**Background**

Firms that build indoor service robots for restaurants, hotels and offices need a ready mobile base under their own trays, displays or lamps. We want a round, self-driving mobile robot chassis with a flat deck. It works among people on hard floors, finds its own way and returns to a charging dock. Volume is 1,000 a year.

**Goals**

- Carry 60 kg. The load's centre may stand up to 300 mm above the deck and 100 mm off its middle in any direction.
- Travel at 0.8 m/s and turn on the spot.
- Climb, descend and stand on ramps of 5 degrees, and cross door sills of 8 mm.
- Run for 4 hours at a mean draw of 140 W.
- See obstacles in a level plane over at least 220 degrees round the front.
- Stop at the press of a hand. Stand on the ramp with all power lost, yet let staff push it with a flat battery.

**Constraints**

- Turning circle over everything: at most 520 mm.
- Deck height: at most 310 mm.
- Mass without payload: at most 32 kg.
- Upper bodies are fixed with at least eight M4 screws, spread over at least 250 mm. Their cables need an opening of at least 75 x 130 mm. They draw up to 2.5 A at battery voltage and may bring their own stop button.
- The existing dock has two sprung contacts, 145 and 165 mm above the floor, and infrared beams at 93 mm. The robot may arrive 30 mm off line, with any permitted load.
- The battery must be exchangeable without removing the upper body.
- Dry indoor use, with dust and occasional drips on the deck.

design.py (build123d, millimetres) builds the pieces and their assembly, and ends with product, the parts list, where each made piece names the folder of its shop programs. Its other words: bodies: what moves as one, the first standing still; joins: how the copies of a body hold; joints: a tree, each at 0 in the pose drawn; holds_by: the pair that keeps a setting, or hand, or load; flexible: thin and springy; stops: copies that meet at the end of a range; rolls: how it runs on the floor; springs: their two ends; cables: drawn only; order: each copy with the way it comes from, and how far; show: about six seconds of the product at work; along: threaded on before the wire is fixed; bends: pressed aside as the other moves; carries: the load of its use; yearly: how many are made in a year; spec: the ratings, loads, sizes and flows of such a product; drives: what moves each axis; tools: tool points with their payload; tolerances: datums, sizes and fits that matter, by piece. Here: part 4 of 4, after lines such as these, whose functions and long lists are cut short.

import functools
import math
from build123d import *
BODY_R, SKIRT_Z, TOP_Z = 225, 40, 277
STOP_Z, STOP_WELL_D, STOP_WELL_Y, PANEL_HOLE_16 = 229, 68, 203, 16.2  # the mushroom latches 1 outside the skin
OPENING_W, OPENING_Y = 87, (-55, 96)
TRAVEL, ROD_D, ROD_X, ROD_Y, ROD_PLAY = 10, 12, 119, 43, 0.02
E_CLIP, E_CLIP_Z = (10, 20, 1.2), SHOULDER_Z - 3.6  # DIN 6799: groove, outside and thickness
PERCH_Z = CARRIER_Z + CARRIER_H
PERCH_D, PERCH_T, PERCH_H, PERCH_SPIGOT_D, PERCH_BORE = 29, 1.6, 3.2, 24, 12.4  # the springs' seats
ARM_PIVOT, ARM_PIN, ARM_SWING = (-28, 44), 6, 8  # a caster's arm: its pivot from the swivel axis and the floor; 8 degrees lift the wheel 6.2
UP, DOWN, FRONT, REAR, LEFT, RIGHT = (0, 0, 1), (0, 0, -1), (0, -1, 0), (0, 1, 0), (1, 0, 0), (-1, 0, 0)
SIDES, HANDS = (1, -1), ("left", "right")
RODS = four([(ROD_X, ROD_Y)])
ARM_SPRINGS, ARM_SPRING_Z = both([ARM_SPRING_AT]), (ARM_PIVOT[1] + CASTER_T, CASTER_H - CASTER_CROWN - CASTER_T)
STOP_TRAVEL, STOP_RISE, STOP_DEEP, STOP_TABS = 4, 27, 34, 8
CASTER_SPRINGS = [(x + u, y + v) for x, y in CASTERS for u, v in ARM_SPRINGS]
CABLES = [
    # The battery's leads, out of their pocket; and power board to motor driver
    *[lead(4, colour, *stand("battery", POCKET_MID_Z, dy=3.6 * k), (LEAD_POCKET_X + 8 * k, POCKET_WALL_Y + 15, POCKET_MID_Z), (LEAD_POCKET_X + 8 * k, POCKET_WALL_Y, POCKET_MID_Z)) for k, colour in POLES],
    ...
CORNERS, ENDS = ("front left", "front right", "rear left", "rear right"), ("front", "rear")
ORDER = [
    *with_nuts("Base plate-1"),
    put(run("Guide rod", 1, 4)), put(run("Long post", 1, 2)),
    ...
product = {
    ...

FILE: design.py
    "stops": [
        *[stop for k, hand in enumerate(HANDS, 1) for stop in (
            {"joint": f"{hand} suspension", "at": -TRAVEL, "between": [f"Motor bracket-{k}", f"Stop washer-{k}"]},
            {"joint": f"{hand} suspension", "at": TRAVEL, "between": [f"Spring seat-{k}", f"Spring aid-{k}"]})],
        *[{"joint": f"{corner} arm", "at": at, "between": [f"Caster arm-{k}", f"Caster fork-{k}"]} for k, corner in enumerate(CORNERS, 1) for at in (0, ARM_SWING)],
    ],
    "bends": [[f"Spring aid-{n}", f"Spring seat-{n}"] for n in range(1, 5)],
    "springs": [
        *[{"copy": f"Spring-{k + 1}", "from": [f"{HANDS[k % 2]} suspension", [x, y, PERCH_Z + PERCH_T]], "to": ["frame", [x, y, E_CLIP_Z - PERCH_T]]} for k, (x, y) in enumerate(RODS)],
        *[{"copy": f"Caster spring-{k + 1}", "from": [f"{CORNERS[k // 2]} arm", [x, y, ARM_SPRING_Z[0]]], "to": [f"{CORNERS[k // 2]} swivel", [x, y, ARM_SPRING_Z[1]]]} for k, (x, y) in enumerate(CASTER_SPRINGS)],
    ],
    # Direct drive; 1500 degrees a second is the motor's rated 250 rpm, and 0.8 m/s takes 556.
    # With the front casters on a 10 mm sill the tyres keep 260 N between them, 180 N of grip, and they climb it from a creep at a friction of 0.52.
    # 90 kg on 5 degrees ask for 131 N to climb, and for 77 N of the brakes' 145 N to stand. The payload's centre may stand 300 above the deck, and 100 off its middle.
    # With it 100 ahead or aft the chassis leans 1.7 degrees onto a threshold caster, which swivels under 230 N, or 430 N on 5 degrees, where the tyres still bear 250 N or more.
    # It then tips at 9.6 degrees along its length, 6.8 across and 5 over a corner; a stop can't tip it, since the tyres unload and slide first.
    "drives": [{"joint": f"{hand} wheel", "by": [f"Hub motor stator-{k}", f"Hub motor rotor-{k}"], "rated": 10, "peak": 20, "speed": 556, "brake": True} for k, hand in enumerate(HANDS, 1)],
    "rolls": {"along": list(FRONT), "wheels": [*[[f"{hand} wheel", f"Tyre-{k}"] for k, hand in enumerate(HANDS, 1)], *[[f"{corner} caster", f"Caster wheel-{k}"] for k, corner in enumerate(CORNERS, 1)]]},
    "tools": [{"on": "Deck-1", "at": [0, OPENING_Y[0] - 5, TOP_Z], "payload_kg": 60}],
    "carries": [{"on": ["Deck-1"], "newtons": 590}],

    # Rails   25.6 V, 20 A: battery, XT60, shunts R2 and R3 and fuse F1 of the power board, whose gauge U8 counts the charge in and out. The strips and the charge socket each feed it through a fuse and diodes of their own, 5 A.
    #         25.6 V, 20 A, motors: relay K1, XT60, 4 mm2 to the motor driver, which brakes into the resistor. K4 precharges it through R12, and K1 closes once the controller has seen it rise.
    #         25.6 V, 0.7 A, brakes: from the motors' rail through fuse F7 and relay K3. To push the robot by hand, with the battery flat or out, both knobs at the rear are pulled and locked.
    #         25.6 V, 5 A, switched: fuse F5, power switch; 3 A of it go through F3 to the deck socket.
    #         12 V, 2.5 A: converter U1, to the computer, whose USB gives 5 V to the scanner, the depth camera and the inertial unit.
    #         5 V and 3.3 V, 0.1 A: regulators U2 and U3, for the sonar, the controller, the gauge, the status lamp and the docking board.
    # Left and right motor: the driver's two channels, 20 A each; one cable for the phases, one for Hall sensors and encoder, one for the brake and its release switch. CAN joins driver and computer.
    # Stop: two loops, each through one contact of the button and through the deck socket, where the upper body's button takes the bridging plug's place.
    #         The first holds K2, whose closed contact enables the driver: any break makes it brake. The second holds K1, which follows 0.8 s later and cuts the motors' rail.
    #         The second also passes both release switches, so the motors stay dead while a brake is lifted by hand.
    #         Whenever that rail dies, the springs apply the brakes. The controller reads both loops and the rail, and does not start again if they disagree.
    # Sonar, status lamp and the three docking receivers: on the power board's controller, which reports to the computer by a serial line.
    # To charge, it backs along the dock's beams, which the receivers under the strips see, onto the dock's sprung contacts, until the gauge sees charge flow.
    "cables": CABLES,
    "order": ORDER,
    "show": [
        {"move": {"roll": 400, "scan": 1080}, "seconds": 1.5, "steady": True},
        {"move": {"front left arm": ARM_SWING, "front right arm": ARM_SWING, "roll": 480, "scan": 1440}, "seconds": 0.4},
        {"move": {"front left arm": 0, "front right arm": 0, "left suspension": TRAVEL / 2, "right suspension": TRAVEL / 2, "roll": 600, "scan": 1800}, "seconds": 0.4},
        {"move": {"left suspension": 0, "right suspension": 0, "rear left arm": ARM_SWING, "rear right arm": ARM_SWING, "roll": 750, "scan": 2160}, "seconds": 0.4},
        {"move": {"rear left arm": 0, "rear right arm": 0, "roll": 830, "scan": 2520}, "seconds": 0.4},
        {"move": {**{f"{corner} swivel": 180 for corner in CORNERS}, "scan": 3240}, "seconds": 1},
        {"move": {"roll": 0, "scan": 4680}, "seconds": 2, "steady": True},
    ],
    "spec": {"size": [2 * BODY_R, BODY_R + STOP_WELL_Y + STOP_RISE, TOP_Z], "grams": 30200, "volts": 25.6, "watts": 140, "run_hours": 4},
}
